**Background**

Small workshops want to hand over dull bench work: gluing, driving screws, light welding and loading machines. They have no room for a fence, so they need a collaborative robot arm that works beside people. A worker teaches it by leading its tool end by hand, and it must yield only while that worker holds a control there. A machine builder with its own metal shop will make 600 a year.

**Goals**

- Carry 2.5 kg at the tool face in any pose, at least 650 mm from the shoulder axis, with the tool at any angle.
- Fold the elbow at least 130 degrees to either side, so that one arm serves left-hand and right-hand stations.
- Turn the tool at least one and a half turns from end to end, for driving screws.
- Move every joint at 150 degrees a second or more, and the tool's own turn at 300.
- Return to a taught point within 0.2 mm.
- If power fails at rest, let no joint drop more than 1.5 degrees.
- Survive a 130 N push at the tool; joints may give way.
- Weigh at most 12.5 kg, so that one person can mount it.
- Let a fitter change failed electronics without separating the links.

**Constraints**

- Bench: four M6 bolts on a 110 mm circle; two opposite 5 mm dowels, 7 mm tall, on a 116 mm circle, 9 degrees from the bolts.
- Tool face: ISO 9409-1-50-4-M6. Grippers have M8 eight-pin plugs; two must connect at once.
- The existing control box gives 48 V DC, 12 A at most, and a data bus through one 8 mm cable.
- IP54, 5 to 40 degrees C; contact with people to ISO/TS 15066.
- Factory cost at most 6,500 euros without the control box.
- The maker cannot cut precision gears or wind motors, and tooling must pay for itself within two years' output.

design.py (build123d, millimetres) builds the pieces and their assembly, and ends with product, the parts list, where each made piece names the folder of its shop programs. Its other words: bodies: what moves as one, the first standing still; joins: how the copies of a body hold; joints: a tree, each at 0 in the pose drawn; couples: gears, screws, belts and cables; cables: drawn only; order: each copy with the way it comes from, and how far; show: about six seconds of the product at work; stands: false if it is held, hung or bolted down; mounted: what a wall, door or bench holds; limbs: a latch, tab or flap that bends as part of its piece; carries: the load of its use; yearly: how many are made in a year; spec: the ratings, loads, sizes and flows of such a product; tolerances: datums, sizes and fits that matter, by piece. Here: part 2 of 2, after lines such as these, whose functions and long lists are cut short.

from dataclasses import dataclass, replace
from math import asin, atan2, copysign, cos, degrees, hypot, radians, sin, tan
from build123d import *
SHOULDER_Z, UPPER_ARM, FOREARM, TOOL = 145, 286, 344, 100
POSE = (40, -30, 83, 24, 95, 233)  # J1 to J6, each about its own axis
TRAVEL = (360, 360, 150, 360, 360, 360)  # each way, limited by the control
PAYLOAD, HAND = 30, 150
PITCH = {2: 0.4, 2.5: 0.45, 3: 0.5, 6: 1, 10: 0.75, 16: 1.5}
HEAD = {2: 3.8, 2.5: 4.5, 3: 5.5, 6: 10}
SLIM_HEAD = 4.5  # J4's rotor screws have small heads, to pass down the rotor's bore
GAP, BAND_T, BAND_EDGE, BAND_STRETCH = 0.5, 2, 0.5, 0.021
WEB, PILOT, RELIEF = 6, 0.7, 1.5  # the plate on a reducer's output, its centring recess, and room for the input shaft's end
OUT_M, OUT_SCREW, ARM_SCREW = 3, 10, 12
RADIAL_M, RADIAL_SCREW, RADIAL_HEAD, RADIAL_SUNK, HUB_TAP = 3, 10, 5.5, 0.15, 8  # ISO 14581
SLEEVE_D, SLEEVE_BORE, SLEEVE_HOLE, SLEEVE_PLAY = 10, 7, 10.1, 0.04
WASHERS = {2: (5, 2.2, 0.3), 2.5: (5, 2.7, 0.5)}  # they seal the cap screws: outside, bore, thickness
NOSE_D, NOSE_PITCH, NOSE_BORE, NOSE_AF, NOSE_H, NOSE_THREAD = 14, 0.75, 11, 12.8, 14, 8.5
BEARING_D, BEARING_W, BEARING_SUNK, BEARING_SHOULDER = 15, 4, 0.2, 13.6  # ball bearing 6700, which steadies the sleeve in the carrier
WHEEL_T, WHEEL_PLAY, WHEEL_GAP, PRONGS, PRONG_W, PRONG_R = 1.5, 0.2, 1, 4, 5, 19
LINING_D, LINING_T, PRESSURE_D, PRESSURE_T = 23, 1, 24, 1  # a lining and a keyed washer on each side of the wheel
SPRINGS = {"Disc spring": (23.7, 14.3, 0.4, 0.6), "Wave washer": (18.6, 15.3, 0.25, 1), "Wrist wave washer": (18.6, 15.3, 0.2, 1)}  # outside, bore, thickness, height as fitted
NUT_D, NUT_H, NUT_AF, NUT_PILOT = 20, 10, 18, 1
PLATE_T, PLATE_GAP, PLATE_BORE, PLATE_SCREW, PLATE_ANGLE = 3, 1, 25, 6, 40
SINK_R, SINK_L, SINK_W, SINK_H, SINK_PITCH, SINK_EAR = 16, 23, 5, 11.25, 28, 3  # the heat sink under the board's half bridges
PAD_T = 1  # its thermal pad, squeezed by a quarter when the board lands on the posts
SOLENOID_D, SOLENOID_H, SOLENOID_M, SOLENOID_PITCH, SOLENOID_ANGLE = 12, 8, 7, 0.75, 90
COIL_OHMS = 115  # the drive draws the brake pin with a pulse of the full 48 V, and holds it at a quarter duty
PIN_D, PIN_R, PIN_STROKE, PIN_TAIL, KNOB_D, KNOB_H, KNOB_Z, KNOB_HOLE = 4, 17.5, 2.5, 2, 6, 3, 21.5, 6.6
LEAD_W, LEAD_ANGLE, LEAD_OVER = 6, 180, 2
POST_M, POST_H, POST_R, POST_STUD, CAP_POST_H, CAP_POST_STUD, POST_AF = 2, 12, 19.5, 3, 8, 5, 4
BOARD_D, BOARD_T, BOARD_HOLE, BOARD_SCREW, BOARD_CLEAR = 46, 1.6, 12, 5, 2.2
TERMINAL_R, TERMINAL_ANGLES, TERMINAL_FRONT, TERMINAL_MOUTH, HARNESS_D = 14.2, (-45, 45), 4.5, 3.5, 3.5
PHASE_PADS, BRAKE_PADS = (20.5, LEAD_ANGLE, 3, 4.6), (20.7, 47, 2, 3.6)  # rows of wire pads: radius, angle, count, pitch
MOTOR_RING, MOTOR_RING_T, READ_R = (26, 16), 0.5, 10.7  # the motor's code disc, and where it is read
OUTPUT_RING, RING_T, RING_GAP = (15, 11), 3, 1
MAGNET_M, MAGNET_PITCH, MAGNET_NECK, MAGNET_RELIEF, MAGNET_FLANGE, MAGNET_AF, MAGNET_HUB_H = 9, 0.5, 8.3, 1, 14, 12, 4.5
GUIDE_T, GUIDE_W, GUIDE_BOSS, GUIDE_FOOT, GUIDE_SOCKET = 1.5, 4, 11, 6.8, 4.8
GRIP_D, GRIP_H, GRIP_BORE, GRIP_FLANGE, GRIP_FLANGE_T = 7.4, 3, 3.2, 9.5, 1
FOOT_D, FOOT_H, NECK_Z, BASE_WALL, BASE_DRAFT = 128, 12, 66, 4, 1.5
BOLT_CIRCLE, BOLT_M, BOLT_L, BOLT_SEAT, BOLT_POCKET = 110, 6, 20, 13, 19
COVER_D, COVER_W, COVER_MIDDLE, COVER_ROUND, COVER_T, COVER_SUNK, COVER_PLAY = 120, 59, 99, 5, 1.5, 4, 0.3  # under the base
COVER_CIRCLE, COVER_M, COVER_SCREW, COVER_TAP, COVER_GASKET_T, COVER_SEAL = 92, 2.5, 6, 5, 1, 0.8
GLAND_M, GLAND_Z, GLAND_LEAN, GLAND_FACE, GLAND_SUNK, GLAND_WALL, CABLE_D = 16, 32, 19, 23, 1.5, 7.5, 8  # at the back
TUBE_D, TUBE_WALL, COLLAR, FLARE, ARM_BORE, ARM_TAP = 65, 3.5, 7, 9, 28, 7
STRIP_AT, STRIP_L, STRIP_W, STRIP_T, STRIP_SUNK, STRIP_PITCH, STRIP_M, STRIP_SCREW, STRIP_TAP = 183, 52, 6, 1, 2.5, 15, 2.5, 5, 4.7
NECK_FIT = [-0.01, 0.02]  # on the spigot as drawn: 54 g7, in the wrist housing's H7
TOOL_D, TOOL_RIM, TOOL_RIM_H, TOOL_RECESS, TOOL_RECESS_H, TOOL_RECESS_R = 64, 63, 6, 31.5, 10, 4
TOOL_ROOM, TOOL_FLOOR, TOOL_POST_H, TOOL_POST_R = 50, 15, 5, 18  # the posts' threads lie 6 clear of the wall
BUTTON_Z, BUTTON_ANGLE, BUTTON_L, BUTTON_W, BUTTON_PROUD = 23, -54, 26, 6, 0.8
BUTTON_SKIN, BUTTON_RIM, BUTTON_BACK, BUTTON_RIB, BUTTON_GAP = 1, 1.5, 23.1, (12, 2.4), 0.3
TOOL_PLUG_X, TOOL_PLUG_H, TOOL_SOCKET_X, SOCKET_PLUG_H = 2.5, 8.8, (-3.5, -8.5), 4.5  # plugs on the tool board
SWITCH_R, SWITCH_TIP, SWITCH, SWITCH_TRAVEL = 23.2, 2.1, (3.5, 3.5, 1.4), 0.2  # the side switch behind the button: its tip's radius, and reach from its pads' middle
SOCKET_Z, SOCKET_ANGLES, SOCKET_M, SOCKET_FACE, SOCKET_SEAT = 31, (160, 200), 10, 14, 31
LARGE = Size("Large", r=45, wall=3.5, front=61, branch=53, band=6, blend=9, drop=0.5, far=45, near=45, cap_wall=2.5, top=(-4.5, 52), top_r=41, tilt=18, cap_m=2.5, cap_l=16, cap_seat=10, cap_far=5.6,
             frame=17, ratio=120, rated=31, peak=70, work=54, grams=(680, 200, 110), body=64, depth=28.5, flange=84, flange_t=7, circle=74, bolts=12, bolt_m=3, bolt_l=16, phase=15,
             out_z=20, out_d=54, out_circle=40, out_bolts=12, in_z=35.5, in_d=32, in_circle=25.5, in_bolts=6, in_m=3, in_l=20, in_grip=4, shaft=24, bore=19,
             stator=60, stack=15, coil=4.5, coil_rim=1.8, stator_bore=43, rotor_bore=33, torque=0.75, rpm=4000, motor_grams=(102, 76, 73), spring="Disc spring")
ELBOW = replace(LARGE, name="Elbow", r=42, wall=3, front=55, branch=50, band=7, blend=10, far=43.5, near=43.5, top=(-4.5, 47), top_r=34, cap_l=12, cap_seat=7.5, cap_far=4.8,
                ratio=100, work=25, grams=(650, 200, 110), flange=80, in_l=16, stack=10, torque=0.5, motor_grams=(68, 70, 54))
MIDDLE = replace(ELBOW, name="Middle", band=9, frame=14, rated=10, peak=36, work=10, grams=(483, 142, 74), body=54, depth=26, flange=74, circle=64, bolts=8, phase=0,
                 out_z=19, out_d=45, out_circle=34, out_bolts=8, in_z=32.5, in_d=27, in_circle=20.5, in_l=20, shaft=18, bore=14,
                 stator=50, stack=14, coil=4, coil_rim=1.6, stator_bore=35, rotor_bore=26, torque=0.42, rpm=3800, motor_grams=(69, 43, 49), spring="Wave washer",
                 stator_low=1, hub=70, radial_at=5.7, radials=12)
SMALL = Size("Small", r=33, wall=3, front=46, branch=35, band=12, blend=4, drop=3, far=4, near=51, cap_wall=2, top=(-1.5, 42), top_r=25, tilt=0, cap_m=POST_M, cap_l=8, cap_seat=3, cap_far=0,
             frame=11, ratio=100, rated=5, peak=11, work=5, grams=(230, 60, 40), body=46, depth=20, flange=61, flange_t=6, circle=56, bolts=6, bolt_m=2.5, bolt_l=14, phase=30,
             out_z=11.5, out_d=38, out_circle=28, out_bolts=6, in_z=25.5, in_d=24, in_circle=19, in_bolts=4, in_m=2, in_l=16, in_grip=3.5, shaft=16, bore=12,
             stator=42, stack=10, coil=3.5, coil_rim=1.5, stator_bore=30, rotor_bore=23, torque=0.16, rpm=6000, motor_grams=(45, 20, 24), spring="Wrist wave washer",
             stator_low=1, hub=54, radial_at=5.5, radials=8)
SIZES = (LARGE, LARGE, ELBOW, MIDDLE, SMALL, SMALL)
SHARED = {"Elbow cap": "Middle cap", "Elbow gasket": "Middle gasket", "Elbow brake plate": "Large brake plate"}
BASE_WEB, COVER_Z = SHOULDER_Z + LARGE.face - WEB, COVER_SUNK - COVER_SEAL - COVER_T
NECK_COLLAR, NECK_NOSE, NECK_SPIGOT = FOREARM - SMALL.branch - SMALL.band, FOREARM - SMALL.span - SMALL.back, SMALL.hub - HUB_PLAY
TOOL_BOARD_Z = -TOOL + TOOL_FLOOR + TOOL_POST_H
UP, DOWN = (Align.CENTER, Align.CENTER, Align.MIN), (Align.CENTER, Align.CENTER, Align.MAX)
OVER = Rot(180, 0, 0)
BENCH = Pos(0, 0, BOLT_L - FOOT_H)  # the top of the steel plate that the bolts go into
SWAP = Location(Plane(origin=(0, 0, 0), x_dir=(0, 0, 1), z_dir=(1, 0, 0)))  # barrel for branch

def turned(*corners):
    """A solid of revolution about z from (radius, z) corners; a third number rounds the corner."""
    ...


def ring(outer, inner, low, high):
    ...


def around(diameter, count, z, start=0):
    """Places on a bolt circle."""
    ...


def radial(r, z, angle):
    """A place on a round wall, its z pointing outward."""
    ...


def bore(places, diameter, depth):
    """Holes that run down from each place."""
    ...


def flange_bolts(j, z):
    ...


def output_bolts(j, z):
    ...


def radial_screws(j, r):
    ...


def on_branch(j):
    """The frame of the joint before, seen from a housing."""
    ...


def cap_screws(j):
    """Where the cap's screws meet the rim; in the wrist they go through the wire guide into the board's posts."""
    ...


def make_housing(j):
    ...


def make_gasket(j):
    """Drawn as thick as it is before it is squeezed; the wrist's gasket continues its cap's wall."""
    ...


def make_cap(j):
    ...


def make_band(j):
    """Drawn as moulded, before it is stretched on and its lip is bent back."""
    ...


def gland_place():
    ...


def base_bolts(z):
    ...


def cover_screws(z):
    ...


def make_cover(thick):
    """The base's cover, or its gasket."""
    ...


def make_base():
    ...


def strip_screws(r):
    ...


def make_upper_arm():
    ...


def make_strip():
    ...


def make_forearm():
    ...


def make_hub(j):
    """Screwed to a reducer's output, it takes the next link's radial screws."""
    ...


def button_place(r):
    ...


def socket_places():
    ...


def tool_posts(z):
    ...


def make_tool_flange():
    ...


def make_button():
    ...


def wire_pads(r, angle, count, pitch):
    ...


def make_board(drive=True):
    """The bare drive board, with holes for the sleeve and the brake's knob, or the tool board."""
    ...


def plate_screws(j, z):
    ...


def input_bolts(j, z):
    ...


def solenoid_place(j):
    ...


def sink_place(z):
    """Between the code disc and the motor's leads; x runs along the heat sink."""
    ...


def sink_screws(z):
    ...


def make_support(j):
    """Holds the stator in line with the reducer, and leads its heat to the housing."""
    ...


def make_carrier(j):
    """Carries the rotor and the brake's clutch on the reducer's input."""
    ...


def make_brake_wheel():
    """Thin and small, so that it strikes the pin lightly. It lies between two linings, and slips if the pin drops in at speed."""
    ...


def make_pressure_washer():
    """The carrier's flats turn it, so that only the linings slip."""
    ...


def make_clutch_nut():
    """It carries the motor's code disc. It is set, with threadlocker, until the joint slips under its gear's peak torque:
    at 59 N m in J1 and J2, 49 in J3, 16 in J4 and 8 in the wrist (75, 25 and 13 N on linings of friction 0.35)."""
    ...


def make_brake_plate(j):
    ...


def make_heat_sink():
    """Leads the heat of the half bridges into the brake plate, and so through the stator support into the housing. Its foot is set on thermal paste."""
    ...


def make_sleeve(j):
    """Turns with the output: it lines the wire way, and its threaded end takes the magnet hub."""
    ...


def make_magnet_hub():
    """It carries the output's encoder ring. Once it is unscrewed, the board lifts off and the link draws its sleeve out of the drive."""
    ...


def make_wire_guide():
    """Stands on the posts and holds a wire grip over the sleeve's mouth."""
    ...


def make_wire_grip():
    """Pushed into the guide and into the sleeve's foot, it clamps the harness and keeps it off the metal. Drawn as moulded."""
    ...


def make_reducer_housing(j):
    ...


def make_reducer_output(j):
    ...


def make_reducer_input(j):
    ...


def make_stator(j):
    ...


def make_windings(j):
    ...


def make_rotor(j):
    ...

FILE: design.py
def make_solenoid():
    with BuildPart() as coil:
        add([ring(SOLENOID_D, 0, 0, SOLENOID_H), ring(SOLENOID_M, 0, -PLATE_T, 0)])
        bore([Pos(0, 0, 2 + PIN_STROKE)], PIN_D + 0.06, 10)
        bore([Pos(0, 0, SOLENOID_H)], PIN_TAIL + 0.2, SOLENOID_H)
    return coil.part

def make_brake_pin():
    """Drawn without current: its spring holds it out, between the prongs. With the cap off, its knob frees the joint by hand."""
    with BuildPart() as pin:
        add([ring(PIN_D, 0, -PLATE_T - PLATE_GAP - WHEEL_T, 2), ring(PIN_TAIL, 0, 2, KNOB_Z), ring(KNOB_D, 0, KNOB_Z, KNOB_Z + KNOB_H)])
    return pin.part


def make_thermal_pad():
    """Drawn as thick as it is before it is squeezed."""
    with BuildPart() as pad:
        Box(SINK_L, SINK_W, PAD_T, align=UP)
    return pad.part


def make_disc_spring():
    outer, inner, thick, high = SPRINGS["Disc spring"]
    return turned((outer / 2, 0), (outer / 2, thick), (inner / 2, high), (inner / 2, high - thick))


def make_wave_washer(name):
    outer, inner, thick, high = SPRINGS[name]
    turns = [radians(angle) for angle in range(0, 360, 10)]
    edges = [Edge.make_spline([(d / 2 * cos(a), d / 2 * sin(a), (high - thick) / 2 * (1 + cos(3 * a))) for a in turns], periodic=True) for d in (inner, outer)]
    with BuildPart() as washer:
        extrude(Face.make_surface_from_curves(*edges), thick, dir=(0, 0, 1))
    return washer.part


def make_inner_ring():
    with BuildPart() as inner:
        add([ring(11.6, SLEEVE_D, 0, BEARING_W), ring(BEARING_SHOULDER - 0.2, 11.6, 0.6, BEARING_W - 0.6)])  # with the row of balls
    return inner.part


def make_outer_ring():
    with BuildPart() as outer:
        add([ring(BEARING_D, BEARING_SHOULDER, 0, BEARING_W), *[ring(BEARING_SHOULDER, 11.8, z, z + 0.3) for z in (0.2, BEARING_W - 0.5)]])  # with its shields
    return outer.part


def make_washer(m):
    outer, inner, thick = WASHERS[m]
    return ring(outer, inner, 0, thick)


def make_post(height, stud=POST_STUD):
    with BuildPart() as post:
        with BuildSketch():
            RegularPolygon(POST_AF / 2, 6, major_radius=False)
        extrude(amount=height)
        Cylinder(POST_M / 2, stud, align=DOWN)
        bore([Pos(0, 0, height)], POST_M, 4)
    return post.part


def make_screw(name, head_d=None):
    """ISO 4762 cap, ISO 7380 button and ISO 14581 countersunk screws, by their standard names."""
    kind, size = name.split()[:2]
    m, length = map(float, size[1:].split("x"))
    r = (head_d or HEAD[m]) / 2
    head = {"ISO4762": [(r, 0), (r, 0.9 * m), (r - 0.1 * m, m), (0, m)],
            "ISO7380": [(0.94 * m, 0), (0.94 * m, 0.1 * m), (0.72 * m, 0.36 * m), (0.4 * m, 0.56 * m), (0, 0.56 * m)],
            "ISO14581": [(RADIAL_HEAD / 2, 0), (0, 0)]}[kind]
    with BuildPart() as screw:
        add(turned((0, -length), (m / 2, -length), (m / 2, (m - RADIAL_HEAD) / 2 if kind == "ISO14581" else 0), *head))
        with BuildSketch(Plane.XY.offset(head[-1][1])):
            RegularPolygon((0.4 if kind == "ISO4762" else 0.3) * m, 6, major_radius=False)
        extrude(amount=-0.45 * m, mode=Mode.SUBTRACT)
    return screw.part


def make_gland():
    with BuildPart() as gland:
        add(turned((CABLE_D / 2, -8), (GLAND_M / 2, -8), (GLAND_M / 2, 0), (7.6, 0), (7.6, 5.5), (10.6, 5.5), (10.6, 19), (7.6, 25), (CABLE_D / 2, 25)))
        with BuildSketch():
            RegularPolygon(9.5, 6, major_radius=False)
            Circle(CABLE_D / 2, mode=Mode.SUBTRACT)
        extrude(amount=3.5)
    return gland.part


def make_socket():
    """M8 panel socket with eight contacts."""
    with BuildPart() as socket:
        add(turned((0, -12), (SOCKET_M / 2, -12), (SOCKET_M / 2, 0), (6.5, 0), (6.5, 3), (4, 3), (4, -4), (2.7, -4), (2.7, 2.5), (0, 2.5)))
        bore([Pos(0, 0, 2.5), *around(3.8, 7, 2.5)], 0.7, 5)
    return socket.part


def make_switch():
    with BuildPart() as switch:
        Box(*SWITCH, align=(Align.MAX, Align.CENTER, Align.MIN))
    return switch.part


def frames():
    turn = [Rot(0, 0, angle) for angle in POSE]
    out1 = BENCH * Pos(0, 0, SHOULDER_Z)
    j1 = out1 * turn[0]
    out2 = j1 * on_branch(LARGE)
    j2 = out2 * turn[1]
    j3 = j2 * Pos(UPPER_ARM, 0, 0) * Rot(0, 0, 180)
    j4 = j3 * turn[2] * on_branch(MIDDLE).inverse()
    j5 = j4 * turn[3] * Pos(SMALL.span, 0, -FOREARM) * SWAP
    j6 = j5 * turn[4] * on_branch(SMALL).inverse()
    return (j1, j2, j3, j4, j5, j6), (out1, out2, j3 * turn[2], j4 * turn[3], j5 * turn[4], j6 * turn[5])


HOUSINGS, OUTPUTS = frames()
ARM, CRANK, FLANGE = HOUSINGS[1] * SWAP, OUTPUTS[3] * OVER, OUTPUTS[5]
LINKS = ("base", "shoulder", "upper arm", "elbow", "forearm", "wrist", "tool")
HOUSING_ON = ("shoulder", "upper arm", "upper arm", "elbow", "forearm", "wrist")  # J1 and J2 stand on their outputs
OUTPUT_ON = ("base", "shoulder", "elbow", "forearm", "wrist", "tool")

# Every copy is fitted once, in the order of assembly
places, bodies, joins, order = {}, {link: [] for link in LINKS}, [], []
brakes, clutches, gears = {}, {}, {}


def point(place, *local):
    return [round(v, 3) for v in (place * Pos(*local)).position]


def way(place, *local):
    return [round(v, 5) for v in Plane(place).from_local_coords(local or (0, 0, 1)) - place.position]

def fit(name, body, *spots):
    name = SHARED.get(name, name)
    names = [f"{name}-{len(places.get(name, [])) + k + 1}" for k in range(len(spots))]
    places.setdefault(name, []).extend(spots)
    bodies.setdefault(body, []).extend(names)
    return names


def put(steps, names, come_from, travel):
    steps.append({"put": names, "from": way(come_from), "travel": travel})
    return names[0]


def screw_in(steps, name, body, spots, together=True):
    """Screws, washers and posts, each along its own axis. The nylon patch that locks each screw's thread is left out"""
    for some in [spots] if together else [[spot] for spot in spots]:
        put(steps, fit(name, body, *some), some[0], 32 if together else 14)

def build_drive(n):
    """Reducer, motor, brake and board of one joint are built on the bench, and slid into the housing from its output end."""
    j, at, still, motor, steps, aside = SIZES[n], HOUSINGS[n], HOUSING_ON[n], f"motor {n + 1}", [], []
    spin = at * Rot(0, 0, SOLENOID_ANGLE + degrees(asin((PRONG_W + PIN_D) / 2 / PIN_R)) + 0.1)  # a prong lies against the pin
    case, output, shaft = unit = fit(f"{j.name} reducer housing", still, at) + fit(f"{j.name} reducer output", OUTPUT_ON[n], OUTPUTS[n]) + fit(f"{j.name} reducer input", motor, spin)
    steps.append({"put": unit})
    turning, seat = [{"put": fit(f"{j.name} rotor carrier", motor, spin)}], spin * Pos(0, 0, j.input_z + BEARING_SUNK)
    carrier = turning[0]["put"][0]
    bearing = put(turning, fit("Bearing outer ring", motor, seat) + fit("Bearing inner ring", OUTPUT_ON[n], seat), at * OVER, 12)
    rotor = put(turning, fit(f"{j.name} rotor", motor, spin), at, 45)
    steps.append({"group": f"rotor {n + 1}", "steps": turning})
    put(steps, [f"@rotor {n + 1}"], at, 20)
    screw_in(steps, f"{j.name} rotor screw", motor, [spin * spot for spot in input_bolts(j, j.head_z)])
    aside.append({"put": (support := fit(f"{j.name} stator support", still, at))})
    stator = put(aside, fit(f"{j.name} stator", still, at) + fit(f"{j.name} windings", still, at), at * OVER, 70)
    steps.append({"group": f"stator {n + 1}", "steps": aside})
    put(steps, [f"@stator {n + 1}"], at, 85)
    z, clutch = j.nose_z, []
    for name, thick in (("Pressure washer", PRESSURE_T), ("Lining", LINING_T), ("Brake wheel", WHEEL_T), ("Lining", LINING_T), ("Pressure washer", PRESSURE_T), (j.spring, SPRINGS[j.spring][3]), ("Clutch nut", NUT_H)):
        clutch.append(put(steps, fit(name, f"brake wheel {n + 1}" if name == "Brake wheel" else motor, spin * Pos(0, 0, z)), at, 25))
        z += thick
    wheel, lining, nut = clutch[2], clutch[3], clutch[-1]
    put(steps, fit(f"{j.name} brake plate", still, at * Pos(0, 0, j.plate_z)), at, 25)
    screw_in(steps, "Plate screw", still, [at * spot for spot in plate_screws(j, j.plate_z + PLATE_T)])
    foot = at * sink_place(j.plate_z + PLATE_T)
    sink = put(steps, fit("Heat sink", still, foot), at, 20)
    screw_in(steps, "Plate screw", still, [foot * spot for spot in sink_screws(SINK_EAR)])
    joins.append([put(steps, fit("Thermal pad", still, foot * Pos(0, 0, SINK_H)), at, 10), sink, "glue"])  # its underside is self-adhesive
    pin = fit("Brake pin", f"brake pin {n + 1}", at * solenoid_place(j))
    put(steps, fit("Brake solenoid", still, at * solenoid_place(j)) + pin, at, 20)
    disc = put(steps, fit("Motor encoder ring", motor, spin * Pos(0, 0, z)), at, 15)
    screw_in(steps, "Post", still, [at * spot for spot in around(2 * POST_R, 3, j.plate_z + PLATE_T)])
    put(steps, fit("Drive board", still, at * Pos(0, 0, j.board_z)), at, 20)
    screw_in(steps, "Cap post", still, [at * spot for spot in around(2 * POST_R, 3, j.board_z + BOARD_T)])
    joins.extend([[rotor, carrier, "glue"], [bearing, carrier, "glue"], [stator, support[0], "glue"], [disc, nut, "glue"]])
    brakes[n], clutches[n], gears[n] = [pin[0], wheel], [lining, wheel], [output, shaft]
    order.append({"group": f"drive {n + 1}", "steps": steps})
    put(order, [f"@drive {n + 1}"], at * OVER, 110)
    screw_in(order, "Small flange screw" if j is SMALL else "Flange screw", still, [at * spot * OVER for spot in flange_bolts(j, j.seat - j.flange_t)])


def bolt_on(n, name, place):
    """A link or hub goes on a joint's output, then the sleeve, its encoder ring, and the grips of the harness."""
    j, at, body, top = SIZES[n], OUTPUTS[n], OUTPUT_ON[n], HOUSINGS[n] * Pos(0, 0, SIZES[n].guide_z)
    band = None if "hub" in name else put(order, fit(f"{j.name} band", body, at), at * OVER, 25)
    link = put(order, fit(name, body, place), at * OVER, 25)
    screw_in(order, "Output screw", body, [at * spot * OVER for spot in output_bolts(j, j.face - WEB)])
    sleeve = put(order, fit(f"{j.name} sleeve", body, at), at * OVER, 115)
    hub, magnet = [fit(piece, body, at * Pos(0, 0, j.magnet_z))[0] for piece in ("Magnet hub", "Output encoder ring")]
    order.append({"group": f"magnet {n + 1}", "steps": [{"put": [hub]}, {"put": [magnet], "from": way(at * OVER), "travel": 5}]})
    put(order, [f"@magnet {n + 1}"], at, 20)
    guide = put(order, fit("Wire guide", HOUSING_ON[n], top), at, 20)
    if j is not SMALL:
        screw_in(order, "Board screw", HOUSING_ON[n], [top * spot for spot in around(2 * POST_R, 3, 0)])
    for holder, on, spot in ((guide, HOUSING_ON[n], top), (sleeve, body, at * Pos(0, 0, j.face - WEB) * OVER)):
        joins.append([put(order, fit("Wire grip", on, spot), spot, 4), holder, "press"])
    joins.extend([[sleeve, link, "glue"], [magnet, hub, "glue"]] + ([[band, link, "press"]] if band else []))


def slip_on(j, at, body, name, place):
    """A link slips over a hub; its band, pulled back for the screws, is then seated over them."""
    link = put(order, fit(name, body, place), at * OVER, 30) if name[0] != "@" else put(order, [name], at * OVER, 30) and place
    screw_in(order, "Coupling screw", body, [at * spot for spot in radial_screws(j, j.r - BAND_T - RADIAL_SUNK)], together=False)
    order.append({"put": (band := fit(f"{j.name} band", body, at)), "in_place": "opened"})  # a closed ring that waits stretched on the link
    joins.append([band[0], link, "press"])


def build_tool():
    steps = [{"put": (flange := fit("Tool flange", "tool", FLANGE))}]
    button = put(steps, fit("Guide button", "tool", FLANGE * Rot(0, 0, BUTTON_ANGLE) * Pos(0, 0, BUTTON_Z - TOOL)), FLANGE * button_place(0) * OVER, 12)
    screw_in(steps, "Tool post", "tool", [FLANGE * spot for spot in tool_posts(TOOL_FLOOR - TOOL)])
    board, switch = fit("Tool board", "tool", FLANGE * Pos(0, 0, TOOL_BOARD_Z)), fit("Guide switch", "tool", FLANGE * around(2 * SWITCH_R, 1, TOOL_BOARD_Z + BOARD_T, BUTTON_ANGLE)[0])
    steps.append({"group": "tool board", "steps": [{"put": board}, {"put": switch, "from": way(FLANGE), "travel": 5}]})
    put(steps, ["@tool board"], FLANGE, 40)
    screw_in(steps, "Board screw", "tool", [FLANGE * spot for spot in tool_posts(TOOL_BOARD_Z + BOARD_T)])
    screw_in(steps, "Tool socket", "tool", [FLANGE * spot for spot in socket_places()], together=False)
    joins.extend([[button, flange[0], "glue"], [switch[0], board[0], "solder"]])  # silicone adhesive holds and seals the button
    order.append({"group": "tool", "steps": steps})
    return flange[0]


order.append({"put": fit("Upper arm", "upper arm", ARM)})
put(order, fit("Strip", "upper arm", ARM * radial(TUBE_D / 2 - STRIP_SUNK, STRIP_AT, 180)), ARM * radial(0, 0, 180), 10)
screw_in(order, "Strip screw", "upper arm", [ARM * spot for spot in strip_screws(TUBE_D / 2 - STRIP_SUNK + STRIP_T)])
for n in (1, 2):
    j, at = SIZES[n], HOUSINGS[n] * on_branch(SIZES[n])
    joins.append([put(order, fit(f"{j.name} band", "upper arm", at), at * OVER, 25), put(order, fit(f"{j.name} housing", "upper arm", HOUSINGS[n]), at * OVER, 25), "press"])
    screw_in(order, "Arm screw", "upper arm", [at * spot * OVER for spot in output_bolts(j, j.face - WEB)])
    build_drive(n)
bolt_on(1, "Large housing", HOUSINGS[0])
build_drive(0)
bolt_on(0, "Base", BENCH)
for spot in base_bolts(FOOT_H):
    order.append({"put": fit("Base bolt", "base", BENCH * spot), "path": [[0, 0, BOLT_L + 1], [20 * v for v in way(spot, 1, 0, 0)]]})
screw_in(order, "Cable gland", "base", [BENCH * gland_place()])
for name, z in (("Base gasket", COVER_SUNK - COVER_GASKET_T), ("Base cover", COVER_Z)):
    put(order, fit(name, "base", BENCH * Pos(0, 0, z)), OVER, 6)
screw_in(order, "Cover screw", "base", [BENCH * spot * OVER for spot in cover_screws(COVER_Z)])
bolt_on(2, "Middle housing", HOUSINGS[3])
build_drive(3)
bolt_on(3, "Middle hub", OUTPUTS[3])
slip_on(MIDDLE, OUTPUTS[3], "forearm", "Forearm", CRANK)
slip_on(SMALL, HOUSINGS[4] * on_branch(SMALL), "forearm", "Small housing", HOUSINGS[4])
build_drive(4)
bolt_on(4, "Small hub", OUTPUTS[4])
slip_on(SMALL, OUTPUTS[4], "wrist", "Small housing", HOUSINGS[5])
build_drive(5)
bolt_on(5, "Small hub", FLANGE)
slip_on(SMALL, FLANGE, "tool", "@tool", build_tool())
housings = ("Large housing-2", "Large housing-1", "Elbow housing-1", "Middle housing-1", "Small housing-1", "Small housing-2")
for j, at, body, housing in zip(SIZES, HOUSINGS, HOUSING_ON, housings):
    joins.append([put(order, fit(f"{j.name} gasket", body, at), at, 90), housing, "glue"])  # its underside is self-adhesive
    put(order, fit(f"{j.name} cap", body, at), at, 90)
    seats = [at * spot * Pos(0, 0, j.cap_seat) for spot in cap_screws(j)]
    screw_in(order, "Wrist cap washer" if j is SMALL else "Cap washer", body, seats)
    screw_in(order, {LARGE: "Cap screw", SMALL: "Wrist cap screw"}.get(j, "Middle cap screw"), body, [seat * Pos(0, 0, WASHERS[j.cap_m][2]) for seat in seats])

# Flange, output and arm screws are tightened to 1.8 N m and pass torque by friction: twelve on an output hold 108 N m, against its gear's peak of 70.
# The coupling screws, at 1.2 N m, sit by their cones and hold the link against the hub's skirt
SCREWS = {"Flange screw": "ISO4762 M3x16 12.9", "Small flange screw": "ISO4762 M2.5x14", "Output screw": f"ISO4762 M3x{OUT_SCREW} 12.9", "Arm screw": f"ISO4762 M3x{ARM_SCREW} 12.9",
          "Coupling screw": f"ISO14581 M{RADIAL_M}x{RADIAL_SCREW} 10.9", "Plate screw": f"ISO4762 M2x{PLATE_SCREW}", "Board screw": f"ISO4762 M2x{BOARD_SCREW}",
          "Strip screw": f"ISO7380 M2.5x{STRIP_SCREW}", "Cover screw": f"ISO7380 M{COVER_M}x{COVER_SCREW}", "Base bolt": f"ISO4762 M6x{BOLT_L} 12.9",
          **{name: f"ISO4762 M{j.cap_m}x{j.cap_l}" for name, j in (("Cap screw", LARGE), ("Middle cap screw", MIDDLE), ("Wrist cap screw", SMALL))},
          **{f"{j.name} rotor screw": f"ISO4762 M{j.in_m}x{j.in_l}" for j in SIZES}}


def copies(name, piece=None):
    piece = piece or make_screw(SCREWS[name])
    return [place * piece for place in places[name]]


if __name__ == "__main__":
    assembly = Compound(children=[
        *copies("Base", make_base()),  # Base
        *copies("Base cover", make_cover(COVER_T)),  # Base cover
        *copies("Base gasket", make_cover(COVER_GASKET_T)),  # Base gasket
        *copies("Upper arm", make_upper_arm()),  # Upper arm
        *copies("Strip", make_strip()),  # Strip
        *copies("Forearm", make_forearm()),  # Forearm
        *copies("Tool flange", make_tool_flange()),  # Tool flange
        *copies("Guide button", make_button()),  # Guide button
        *copies("Middle hub", make_hub(MIDDLE)),  # Middle hub
        *copies("Small hub", make_hub(SMALL)),  # Small hub
        *copies("Large housing", make_housing(LARGE)),  # Large housing
        *copies("Elbow housing", make_housing(ELBOW)),  # Elbow housing
        *copies("Middle housing", make_housing(MIDDLE)),  # Middle housing
        *copies("Small housing", make_housing(SMALL)),  # Small housing
        *copies("Large cap", make_cap(LARGE)),  # Large cap
        *copies("Middle cap", make_cap(MIDDLE)),  # Middle cap
        *copies("Small cap", make_cap(SMALL)),  # Small cap
        *copies("Large gasket", make_gasket(LARGE)),  # Large gasket
        *copies("Middle gasket", make_gasket(MIDDLE)),  # Middle gasket
        *copies("Small gasket", make_gasket(SMALL)),  # Small gasket
        *copies("Large band", make_band(LARGE)),  # Large band
        *copies("Elbow band", make_band(ELBOW)),  # Elbow band
        *copies("Middle band", make_band(MIDDLE)),  # Middle band
        *copies("Small band", make_band(SMALL)),  # Small band
        *copies("Large stator support", make_support(LARGE)),  # Large stator support
        *copies("Elbow stator support", make_support(ELBOW)),  # Elbow stator support
        *copies("Middle stator support", make_support(MIDDLE)),  # Middle stator support
        *copies("Small stator support", make_support(SMALL)),  # Small stator support
        *copies("Large rotor carrier", make_carrier(LARGE)),  # Large rotor carrier
        *copies("Elbow rotor carrier", make_carrier(ELBOW)),  # Elbow rotor carrier
        *copies("Middle rotor carrier", make_carrier(MIDDLE)),  # Middle rotor carrier
        *copies("Small rotor carrier", make_carrier(SMALL)),  # Small rotor carrier
        *copies("Brake wheel", make_brake_wheel()),  # Brake wheel
        *copies("Pressure washer", make_pressure_washer()),  # Pressure washer
        *copies("Clutch nut", make_clutch_nut()),  # Clutch nut
        *copies("Magnet hub", make_magnet_hub()),  # Magnet hub
        *copies("Wire guide", make_wire_guide()),  # Wire guide
        *copies("Wire grip", make_wire_grip()),  # Wire grip
        *copies("Large brake plate", make_brake_plate(LARGE)),  # Large brake plate
        *copies("Middle brake plate", make_brake_plate(MIDDLE)),  # Middle brake plate
        *copies("Small brake plate", make_brake_plate(SMALL)),  # Small brake plate
        *copies("Heat sink", make_heat_sink()),  # Heat sink
        *copies("Large sleeve", make_sleeve(LARGE)),  # Large sleeve
        *copies("Elbow sleeve", make_sleeve(ELBOW)),  # Elbow sleeve
        *copies("Middle sleeve", make_sleeve(MIDDLE)),  # Middle sleeve
        *copies("Small sleeve", make_sleeve(SMALL)),  # Small sleeve
        *copies("Large reducer housing", make_reducer_housing(LARGE)),  # Large reducer housing
        *copies("Elbow reducer housing", make_reducer_housing(ELBOW)),  # Elbow reducer housing
        *copies("Middle reducer housing", make_reducer_housing(MIDDLE)),  # Middle reducer housing
        *copies("Small reducer housing", make_reducer_housing(SMALL)),  # Small reducer housing
        *copies("Large reducer output", make_reducer_output(LARGE)),  # Large reducer output
        *copies("Elbow reducer output", make_reducer_output(ELBOW)),  # Elbow reducer output
        *copies("Middle reducer output", make_reducer_output(MIDDLE)),  # Middle reducer output
        *copies("Small reducer output", make_reducer_output(SMALL)),  # Small reducer output
        *copies("Large reducer input", make_reducer_input(LARGE)),  # Large reducer input
        *copies("Elbow reducer input", make_reducer_input(ELBOW)),  # Elbow reducer input
        *copies("Middle reducer input", make_reducer_input(MIDDLE)),  # Middle reducer input
        *copies("Small reducer input", make_reducer_input(SMALL)),  # Small reducer input
        *copies("Large stator", make_stator(LARGE)),  # Large stator
        *copies("Elbow stator", make_stator(ELBOW)),  # Elbow stator
        *copies("Middle stator", make_stator(MIDDLE)),  # Middle stator
        *copies("Small stator", make_stator(SMALL)),  # Small stator
        *copies("Large windings", make_windings(LARGE)),  # Large windings
        *copies("Elbow windings", make_windings(ELBOW)),  # Elbow windings
        *copies("Middle windings", make_windings(MIDDLE)),  # Middle windings
        *copies("Small windings", make_windings(SMALL)),  # Small windings
        *copies("Large rotor", make_rotor(LARGE)),  # Large rotor
        *copies("Elbow rotor", make_rotor(ELBOW)),  # Elbow rotor
        *copies("Middle rotor", make_rotor(MIDDLE)),  # Middle rotor
        *copies("Small rotor", make_rotor(SMALL)),  # Small rotor
        *copies("Drive board", make_board()),  # Drive board
        *copies("Tool board", make_board(drive=False)),  # Tool board
        *copies("Thermal pad", make_thermal_pad()),  # Thermal pad
        *copies("Brake solenoid", make_solenoid()),  # Brake solenoid
        *copies("Brake pin", make_brake_pin()),  # Brake pin
        *copies("Disc spring", make_disc_spring()),  # Disc spring
        *copies("Wave washer", make_wave_washer("Wave washer")),  # Wave washer
        *copies("Wrist wave washer", make_wave_washer("Wrist wave washer")),  # Wrist wave washer
        *copies("Lining", ring(LINING_D, NOSE_D + WHEEL_PLAY, 0, LINING_T)),  # Lining
        *copies("Bearing outer ring", make_outer_ring()),  # Bearing outer ring
        *copies("Bearing inner ring", make_inner_ring()),  # Bearing inner ring
        *copies("Motor encoder ring", ring(*MOTOR_RING, 0, MOTOR_RING_T)),  # Motor encoder ring
        *copies("Output encoder ring", ring(*OUTPUT_RING, 0, RING_T)),  # Output encoder ring
        *copies("Post", make_post(POST_H)),  # Post
        *copies("Cap post", make_post(CAP_POST_H, CAP_POST_STUD)),  # Cap post
        *copies("Tool post", make_post(TOOL_POST_H)),  # Tool post
        *copies("Tool socket", make_socket()),  # Tool socket

        *copies("Guide switch", make_switch()),  # Guide switch
        *copies("Cable gland", make_gland()),  # Cable gland
        *copies("Flange screw"),  # Flange screw
        *copies("Small flange screw"),  # Small flange screw
        *copies("Output screw"),  # Output screw
        *copies("Arm screw"),  # Arm screw
        *copies("Coupling screw"),  # Coupling screw
        *copies("Large rotor screw"),  # Large rotor screw
        *copies("Elbow rotor screw"),  # Elbow rotor screw

        *copies("Middle rotor screw", make_screw(SCREWS["Middle rotor screw"], SLIM_HEAD)),  # Middle rotor screw
        *copies("Small rotor screw"),  # Small rotor screw
        *copies("Plate screw"),  # Plate screw
        *copies("Board screw"),  # Board screw
        *copies("Cap washer", make_washer(LARGE.cap_m)),  # Cap washer
        *copies("Wrist cap washer", make_washer(POST_M)),  # Wrist cap washer
        *copies("Cap screw"),  # Cap screw
        *copies("Middle cap screw"),  # Middle cap screw
        *copies("Wrist cap screw"),  # Wrist cap screw
        *copies("Strip screw"),  # Strip screw
        *copies("Cover screw"),  # Cover screw
        *copies("Base bolt"),  # Base bolt
    ])


# Wiring. A run is a list of (body, frame, place, heading).
# The harness is a power pair of 0.75 mm2 and a bus pair; its ferrules pass one by one through grips and sleeves. At the gland it is the arm cable's own cores.
# From J6 to the tool board the power pair is AWG 20, which the plug's crimp contacts take.
# It twists only on the straight between each joint's two grips, where it has 2 mm of slack; its bends stand still.
# Its four loose PTFE wires, 1.5 mm thick at most, are drawn as one bundle
def backward(run):
    return [(body, frame, at, [-v for v in heading]) for body, frame, at, heading in run[::-1]]


def cable(d, finish, run):
    return {"d": d, "finish": finish, "through": [[body, point(frame, *at), way(frame, *heading)] for body, frame, at, heading in run]}


def through_sleeve(n):
    """From a board's first terminal block, back over it and down through the guide and the sleeve."""
    j, mouth, grip = SIZES[n], TERMINAL_R + TERMINAL_FRONT, CAP_POST_H + GUIDE_T
    block, over = HOUSINGS[n] * Rot(0, 0, TERMINAL_ANGLES[0]) * Pos(0, 0, j.board_z + BOARD_T), grip + GRIP_FLANGE_T + HARNESS_D / 2 + 0.2
    loop = [((mouth, 0, TERMINAL_MOUTH), (1, 0, 0)), ((mouth + 4, 0, (TERMINAL_MOUTH + over) / 2), (0, 0, 1)), ((mouth - 1, 0, over), (-1, 0, 0)), ((4, 0, over), (-1, 0, 0)), ((0, 0, grip - 1), (0, 0, -1))]
    foot = [(OUTPUT_ON[n], OUTPUTS[n], (0, 0, j.face - WEB + z), (0, 0, -1)) for z in (GRIP_H, 0)]
    return [(HOUSING_ON[n], block, *mark) for mark in loop] + [(HOUSING_ON[n], HOUSINGS[n], (0, 0, j.guide_z - GRIP_H), (0, 0, -1))] + foot


def through_branch(n):
    """From a board's second terminal block, over its edge and out through the branch."""
    j, top, block = SIZES[n], SIZES[n].board_z + BOARD_T, Rot(0, 0, TERMINAL_ANGLES[1])
    run = [(point(block, TERMINAL_R + TERMINAL_FRONT, 0, top + TERMINAL_MOUTH), way(block, 1, 0, 0)), ((21, 15, top), (0.7, -0.4, -1)),
           ((j.support_r + 2.5, 7, j.plate_z + PLATE_T), (0, -0.4, -1)), ((j.web, 0, 0), (1, 0, 0))]
    return [(HOUSING_ON[n], HOUSINGS[n], *mark) for mark in run]


def drive_leads(n):
    """Three from the windings and two from the solenoid, to the underside of the board."""
    j, body, at = SIZES[n], HOUSING_ON[n], HOUSINGS[n]
    notch, pad = at * Rot(0, 0, LEAD_ANGLE), lambda place: (body, at * place, (0, 0, j.board_z), (0, 0, 1))
    phases = [[(body, notch, (j.stator / 2 - j.coil_rim - 0.5, y, j.stator_top + j.coil - 1), (1, 0, 0.3)), (body, notch, (j.support_r - 2.5, y, j.plate_z), (0, 0, 1)),
               (body, notch, (j.support_r - 2.5, y, j.plate_z + PLATE_T + 1), (0, 0, 1)), pad(place)] for y, place in zip((-1.6, 0, 1.6), wire_pads(*PHASE_PADS))]
    coil = [[(body, at * solenoid_place(j), (0, -SOLENOID_D / 2, z), (0, -1, 0)), pad(place)] for z, place in zip((2, 4), wire_pads(*BRAKE_PADS))]
    return [cable(1.3, "white plastic", run) for run in phases] + [cable(0.8, "red plastic", run) for run in coil]


def wiring():
    gland, tool_board = BENCH * gland_place(), FLANGE * Pos(0, 0, TOOL_BOARD_Z + BOARD_T)
    inlet = ("base", gland, (0, 0, -8), (0, 0, 1))
    crank = [("forearm", CRANK, at, heading) for at, heading in (((18, 0, 115), (0.6, 0, 1)), ((85, 0, 205), (0.4, 0, 1)), ((SMALL.span, 0, 270), (0, 0, 1)))]
    harness = [through_sleeve(0) + [inlet], through_branch(0)[:-1] + backward(through_sleeve(1)), through_branch(1) + backward(through_branch(2)),
               through_sleeve(2)[:-1] + backward(through_branch(3)), through_sleeve(3) + crank + backward(through_branch(4)), through_sleeve(4)[:-1] + backward(through_branch(5)),
               through_sleeve(5) + [("tool", tool_board, (TOOL_PLUG_X, 0, TOOL_PLUG_H), (0, 0, -1))]]
    sockets = [[("tool", FLANGE * place, (0, 0, -12), (0, 0, -1)), ("tool", tool_board, (x, y, SOCKET_PLUG_H), (0, 0, -1))] for place, x, y in zip(socket_places(), TOOL_SOCKET_X, (3, -3))]
    arm_cable = [inlet, ("base", gland, (0, 0, 30), (0, 0, 1)), ("base", Pos(), (0, 175, CABLE_D / 2), (0, 1, 0)), ("base", Pos(), (0, 235, CABLE_D / 2), (0, 1, 0))]
    return ([cable(CABLE_D, "black rubber", arm_cable)] + [cable(HARNESS_D, "black plastic", run) for run in harness]
            + [cable(2.5, "grey plastic", run) for run in sockets] + [lead for n in range(6) for lead in drive_leads(n)])


def made(name, material, finish, *threads):
    return {} if name in SHARED else {name: {"folder": name.lower().replace(" ", "_"), "material": material, "finish": finish, "threads": list(threads)}}


def bought(name, unit, material, finish, grams, *threads, **more):
    return {name: {"bought": unit, "material": material, "finish": finish, "grams": grams, "threads": list(threads), **more}}


def thread(place, d, depth, male=False, pitch=None):
    return {"male": male, "d": d, "pitch": pitch or PITCH[d], "from": point(place, 0, 0, 0), "to": point(place, 0, 0, -depth)}


def joint_pieces(j):
    unit = f"hollow-shaft strain wave gear unit size {j.frame}, {'standard' if j is SMALL else 'high-torque'} series, {j.ratio} to 1, {j.rated} N m rated, {j.peak} N m peak, flange {j.flange}, with crossed roller bearing"
    motor = f"frameless torque motor {j.stator} x {j.stack}, bore {j.rotor_bore}, {2.8 * j.torque:.2g} N m peak, {j.torque} N m continuous, {j.rpm} rpm, 48 V"
    return (made(f"{j.name} housing", "aluminium A356", WHITE) | made(f"{j.name} cap", "PC-ABS", CAP_GREY) | made(f"{j.name} gasket", *(("rubber EPDM", "#454a52 rubber") if j is SMALL else ("foam", "black rubber")))
            | made(f"{j.name} band", "rubber NBR", "black rubber") | made(f"{j.name} stator support", "aluminium 6061-T6", "aluminium")
            | made(f"{j.name} rotor carrier", "aluminium 7075-T6", "aluminium", thread(Pos(0, 0, j.nose_z + NOSE_H), NOSE_D, NOSE_THREAD, True, NOSE_PITCH))
            | made(f"{j.name} brake plate", "aluminium 6061-T6", "aluminium")
            | made(f"{j.name} sleeve", "aluminium 6063-T6", "aluminium", thread(Pos(0, 0, j.sleeve_top), MAGNET_M, MAGNET_HUB_H - MAGNET_RELIEF, True, MAGNET_PITCH))
            | bought(f"{j.name} reducer housing", unit, "alloy steel", "grey steel", j.grams[0])
            | bought(f"{j.name} reducer output", unit, "bearing steel", "bright steel", j.grams[1], *[thread(spot * OVER, OUT_M, 4.5) for spot in output_bolts(j, j.face)])
            | bought(f"{j.name} reducer input", unit, "alloy steel", "bright steel", j.grams[2], *[thread(spot, j.in_m, 4.5) for spot in input_bolts(j, j.input_z)])
            | bought(f"{j.name} stator", motor, "laminated silicon steel", "steel", j.motor_grams[0]) | bought(f"{j.name} windings", motor, "copper, potted", "copper", j.motor_grams[1])
            | bought(f"{j.name} rotor", motor, "steel ring with neodymium magnets", "nickel", j.motor_grams[2]))


def post(name, height, stud=POST_STUD):
    return bought(name, f"male-female hexagon standoff M2 x {height} + {stud}, 4 across flats, brass", "brass", "brass", 0.12 * height, thread(Pos(), POST_M, stud, True), thread(Pos(0, 0, height), POST_M, 4))


def joint_motions(n):
    """A joint, the motor that drives it, the brake wheel's slip on the motor, and the brake pin that must be drawn first."""
    j, at, name = SIZES[n], HOUSINGS[n], f"J{n + 1}"
    travel, axis, free = [-TRAVEL[n] - POSE[n], TRAVEL[n] - POSE[n]], way(at), {f"brake {n + 1}": PIN_STROKE}
    return [{"name": name, "type": "hinge", "on": LINKS[n], "moves": LINKS[n + 1], "at": point(at, 0, 0, 0), "axis": axis, "range": travel},
            {"name": f"motor {n + 1}", "type": "hinge", "on": HOUSING_ON[n], "moves": f"motor {n + 1}", "at": point(at, 0, 0, 0), "axis": axis,
             "range": sorted(RATIOS[n] * end for end in travel), "after": free, "holds_by": brakes[n]},
            {"name": f"clutch {n + 1}", "type": "hinge", "on": f"motor {n + 1}", "moves": f"brake wheel {n + 1}", "at": point(at, 0, 0, 0), "axis": axis, "after": free, "holds_by": clutches[n]},
            {"name": f"brake {n + 1}", "type": "slide", "on": HOUSING_ON[n], "moves": f"brake pin {n + 1}", "at": point(at * solenoid_place(j), 0, 0, 0), "axis": axis, "range": [0, PIN_STROKE]}]


def guide_key():
    """The middle of the button, with its rib: a finger pushes it across the gap and through the switch's travel."""
    at, (length, width), arm = places["Guide button"][0], BUTTON_RIB, BUTTON_L / 2
    return {"name": "guide", "of": "Guide button-1", "box": [[BUTTON_BACK - 1, -length / 2 - 1, -width / 2 - 0.3], [TOOL_D, length / 2 + 1, width / 2 + 0.3]],
            "at": point(at, (TOOL_D - BUTTON_SKIN) / 2, -arm, 0), "axis": way(at), "range": [0, round(degrees((BUTTON_GAP + SWITCH_TRAVEL) / arm), 1)]}


def move_to(*angles):
    return {f"motor {n + 1}": RATIOS[n] * angle for n, angle in enumerate(angles)}


RATIOS = [j.ratio * (1 if n < 2 else -1) for n, j in enumerate(SIZES)]  # an output turns against its motor; J1 and J2 turn their housings
WHITE, GREY, CAP_GREY = "#e9eaec paint", "#454a52 paint", "#454a52 plastic"
SOLENOID = f"locking solenoid 48 V, 2 W held, 20 W for 50 ms, {COIL_OHMS} ohm, 12 x 8, M7 nose, hardened pin 4 mm sprung out with 0.5 N, stroke 2.5, conical pole, pull 0.8 N, with release knob"
BEARING = "ball bearing 6700 ZZ, 10 x 15 x 4"
product = {
    "name": "Six-axis collaborative robot arm",
    "yearly": 600,
    "pieces": joint_pieces(LARGE) | joint_pieces(ELBOW) | joint_pieces(MIDDLE) | joint_pieces(SMALL)
    | made("Base", "aluminium A356", WHITE) | made("Upper arm", "aluminium A356", GREY) | made("Forearm", "aluminium A356", GREY) | made("Strip", "aluminium 5052-H32", "black paint")
    | made("Middle hub", "aluminium 6061-T6", "aluminium") | made("Small hub", "aluminium 6061-T6", "aluminium") | made("Tool flange", "aluminium 6061-T6", "aluminium")
    | made("Guide button", "silicone", "grey rubber") | made("Drive board", "FR4", "green") | made("Tool board", "FR4", "green")
    | made("Base cover", "aluminium 5052-H32", "aluminium") | made("Base gasket", "rubber EPDM", "black rubber")
    | made("Wire guide", "PBT-GF30", "black plastic") | made("Wire grip", "silicone", "grey rubber")
    | made("Brake wheel", "stainless steel 420", "stainless steel") | made("Pressure washer", "stainless steel 304", "stainless steel")
    | made("Clutch nut", "aluminium 6061-T6", "aluminium", thread(OVER, NOSE_D, NUT_H + NUT_PILOT, pitch=NOSE_PITCH))
    | made("Heat sink", "aluminium 6061-T6", "aluminium")
    | bought("Thermal pad", f"thermal pad {SINK_L} x {SINK_W} x {PAD_T}, soft silicone gap filler, 6 W/mK, insulating, self-adhesive", "silicone", "grey rubber", 0.35)
    | made("Magnet hub", "brass C360", "brass", thread(OVER, MAGNET_M, MAGNET_HUB_H, pitch=MAGNET_PITCH))
    | bought("Brake solenoid", SOLENOID, "steel and copper", "nickel", 6, thread(Pos(), SOLENOID_M, PLATE_T, True, SOLENOID_PITCH)) | bought("Brake pin", SOLENOID, "hardened steel", "steel", 1.5)
    | bought("Lining", "friction washer 23 x 14.2 x 1, resin-bonded, dry, friction 0.35", "phenolic friction material", "dark grey plastic", 0.5)
    | bought("Disc spring", "disc spring for ball bearings 23.7 x 14.3 x 0.4, free height 0.9, 81 N", "spring steel", "blackened steel", 0.9)
    | bought("Wave washer", "wave spring washer for bearing 626, 18.6 x 15.3 x 0.25, 25 N", "spring steel", "blackened steel", 0.17, flexible=True)  # free height 1.9
    | bought("Wrist wave washer", "wave spring washer for bearing 626, 18.6 x 15.3 x 0.2, 13 N", "spring steel", "blackened steel", 0.14, flexible=True)  # free height 1.9
    | bought("Bearing outer ring", BEARING, "bearing steel", "bright steel", 1.3) | bought("Bearing inner ring", BEARING, "bearing steel", "bright steel", 0.6)
    | bought("Cap washer", "plastic washer DIN 433 M2.5, 2.7 x 5 x 0.5, nylon", "PA6", "black plastic", 0.01) | {"Wrist cap washer": {"bought": "NYLON M2", "finish": "black plastic"}}
    | bought("Motor encoder ring", "reflective code disc 26 x 16 x 0.5, absolute over one turn, for iC-PZ2656", "aluminium", "chrome", 0.45)
    | bought("Output encoder ring", "ring magnet 15 x 11 x 3, magnetised across, neodymium", "neodymium", "nickel", 1.8)
    | post("Post", POST_H) | post("Cap post", CAP_POST_H, CAP_POST_STUD) | post("Tool post", TOOL_POST_H)
    | bought("Tool socket", "circular connector M8 A, 8 pins, panel, front mount with O-ring, 30 V, 1.5 A", "brass, nickel plated", "nickel", 6, thread(Pos(), SOCKET_M, 12, True))
    | bought("Guide switch", "tactile switch 3.5 x 3.5 x 1.4, side push, surface mount, 1.6 N", "PA9T", "black plastic", 0.1)
    | {"Cable gland": {"bought": "GLAND M16", "finish": "black plastic"}}
    | {name: {"bought": size, "finish": "blackened steel" if "12.9" in size else "stainless steel"} for name, size in SCREWS.items()}
    | bought("Middle rotor screw", f"socket cap screw with small head, M{MIDDLE.in_m} x {MIDDLE.in_l}, head {SLIM_HEAD}, class 10.9", "alloy steel", "blackened steel", 1.1, thread(Pos(), MIDDLE.in_m, MIDDLE.in_l, True))
    | bought("Coupling screw", f"countersunk screw ISO 14581, M{RADIAL_M} x {RADIAL_SCREW}, class 10.9", "alloy steel", "blackened steel", 0.55, thread(Pos(0, 0, -1.65), RADIAL_M, RADIAL_SCREW - 1.65, True)),
    "bodies": bodies,
    "joins": joins,
    "joints": [motion for n in range(6) for motion in joint_motions(n)],  # J1 to J6 have no hard stops: the control ends their ranges, and keeps the arm off itself and the bench
    "couples": [{"follows": f"J{n + 1}", "drive": f"motor {n + 1}", "ratio": 1 / RATIOS[n], "between": gears[n]} for n in range(6)],  # the teeth are inside the bought units
    "limbs": [guide_key()],
    "cables": wiring(),
    "order": order,
    "show": [{"move": {f"brake {n}": PIN_STROKE for n in range(1, 7)}, "seconds": 0.3},
             {"move": move_to(-60, 25, 10, -24, -15, -180), "seconds": 2},
             {"move": move_to(70, 45, -40, 40, -40, -400), "seconds": 2.2},
             {"move": move_to(0, 0, 0, 0, 0, 0), "seconds": 2},
             {"move": {f"brake {n}": 0 for n in range(1, 7)}, "seconds": 0.3}],
    "carries": [{"on": ["Tool flange-1"], "newtons": PAYLOAD}],
    "spec": {"grams": 11000, "volts": 48, "watts": 100, "ip": 54, "mates": [["Tool flange-1", "PCD 50"], ["Base-1", "PCD 110"]],
             "loads": [{"joint": f"J{n + 1}", "newton_metres": j.peak} for n, j in enumerate(SIZES)] + [{"on": "Tool flange-1", "newtons": HAND}],
             "work": [{"drive": f"motor {n + 1}", "by": "motor", "out": f"J{n + 1}", "travel": 2 * TRAVEL[n], "newtons": 1000 * j.work, "rated": 1000 * j.torque} for n, j in enumerate(SIZES)]},
    "tolerances": {"Forearm": {"features": [{"at": [SMALL.span + NECK_SPIGOT / 2, 0, NECK_COLLAR + 2], "size": NECK_FIT}]},
                   "Small housing": {"features": [{"at": point(on_branch(SMALL), SMALL.hub / 2, 0, SMALL.end - 2), "size": "H7"}]}},
    "stands": False,

    "mounted": ["Base-1", *[f"Base bolt-{k}" for k in range(1, 5)]],
}
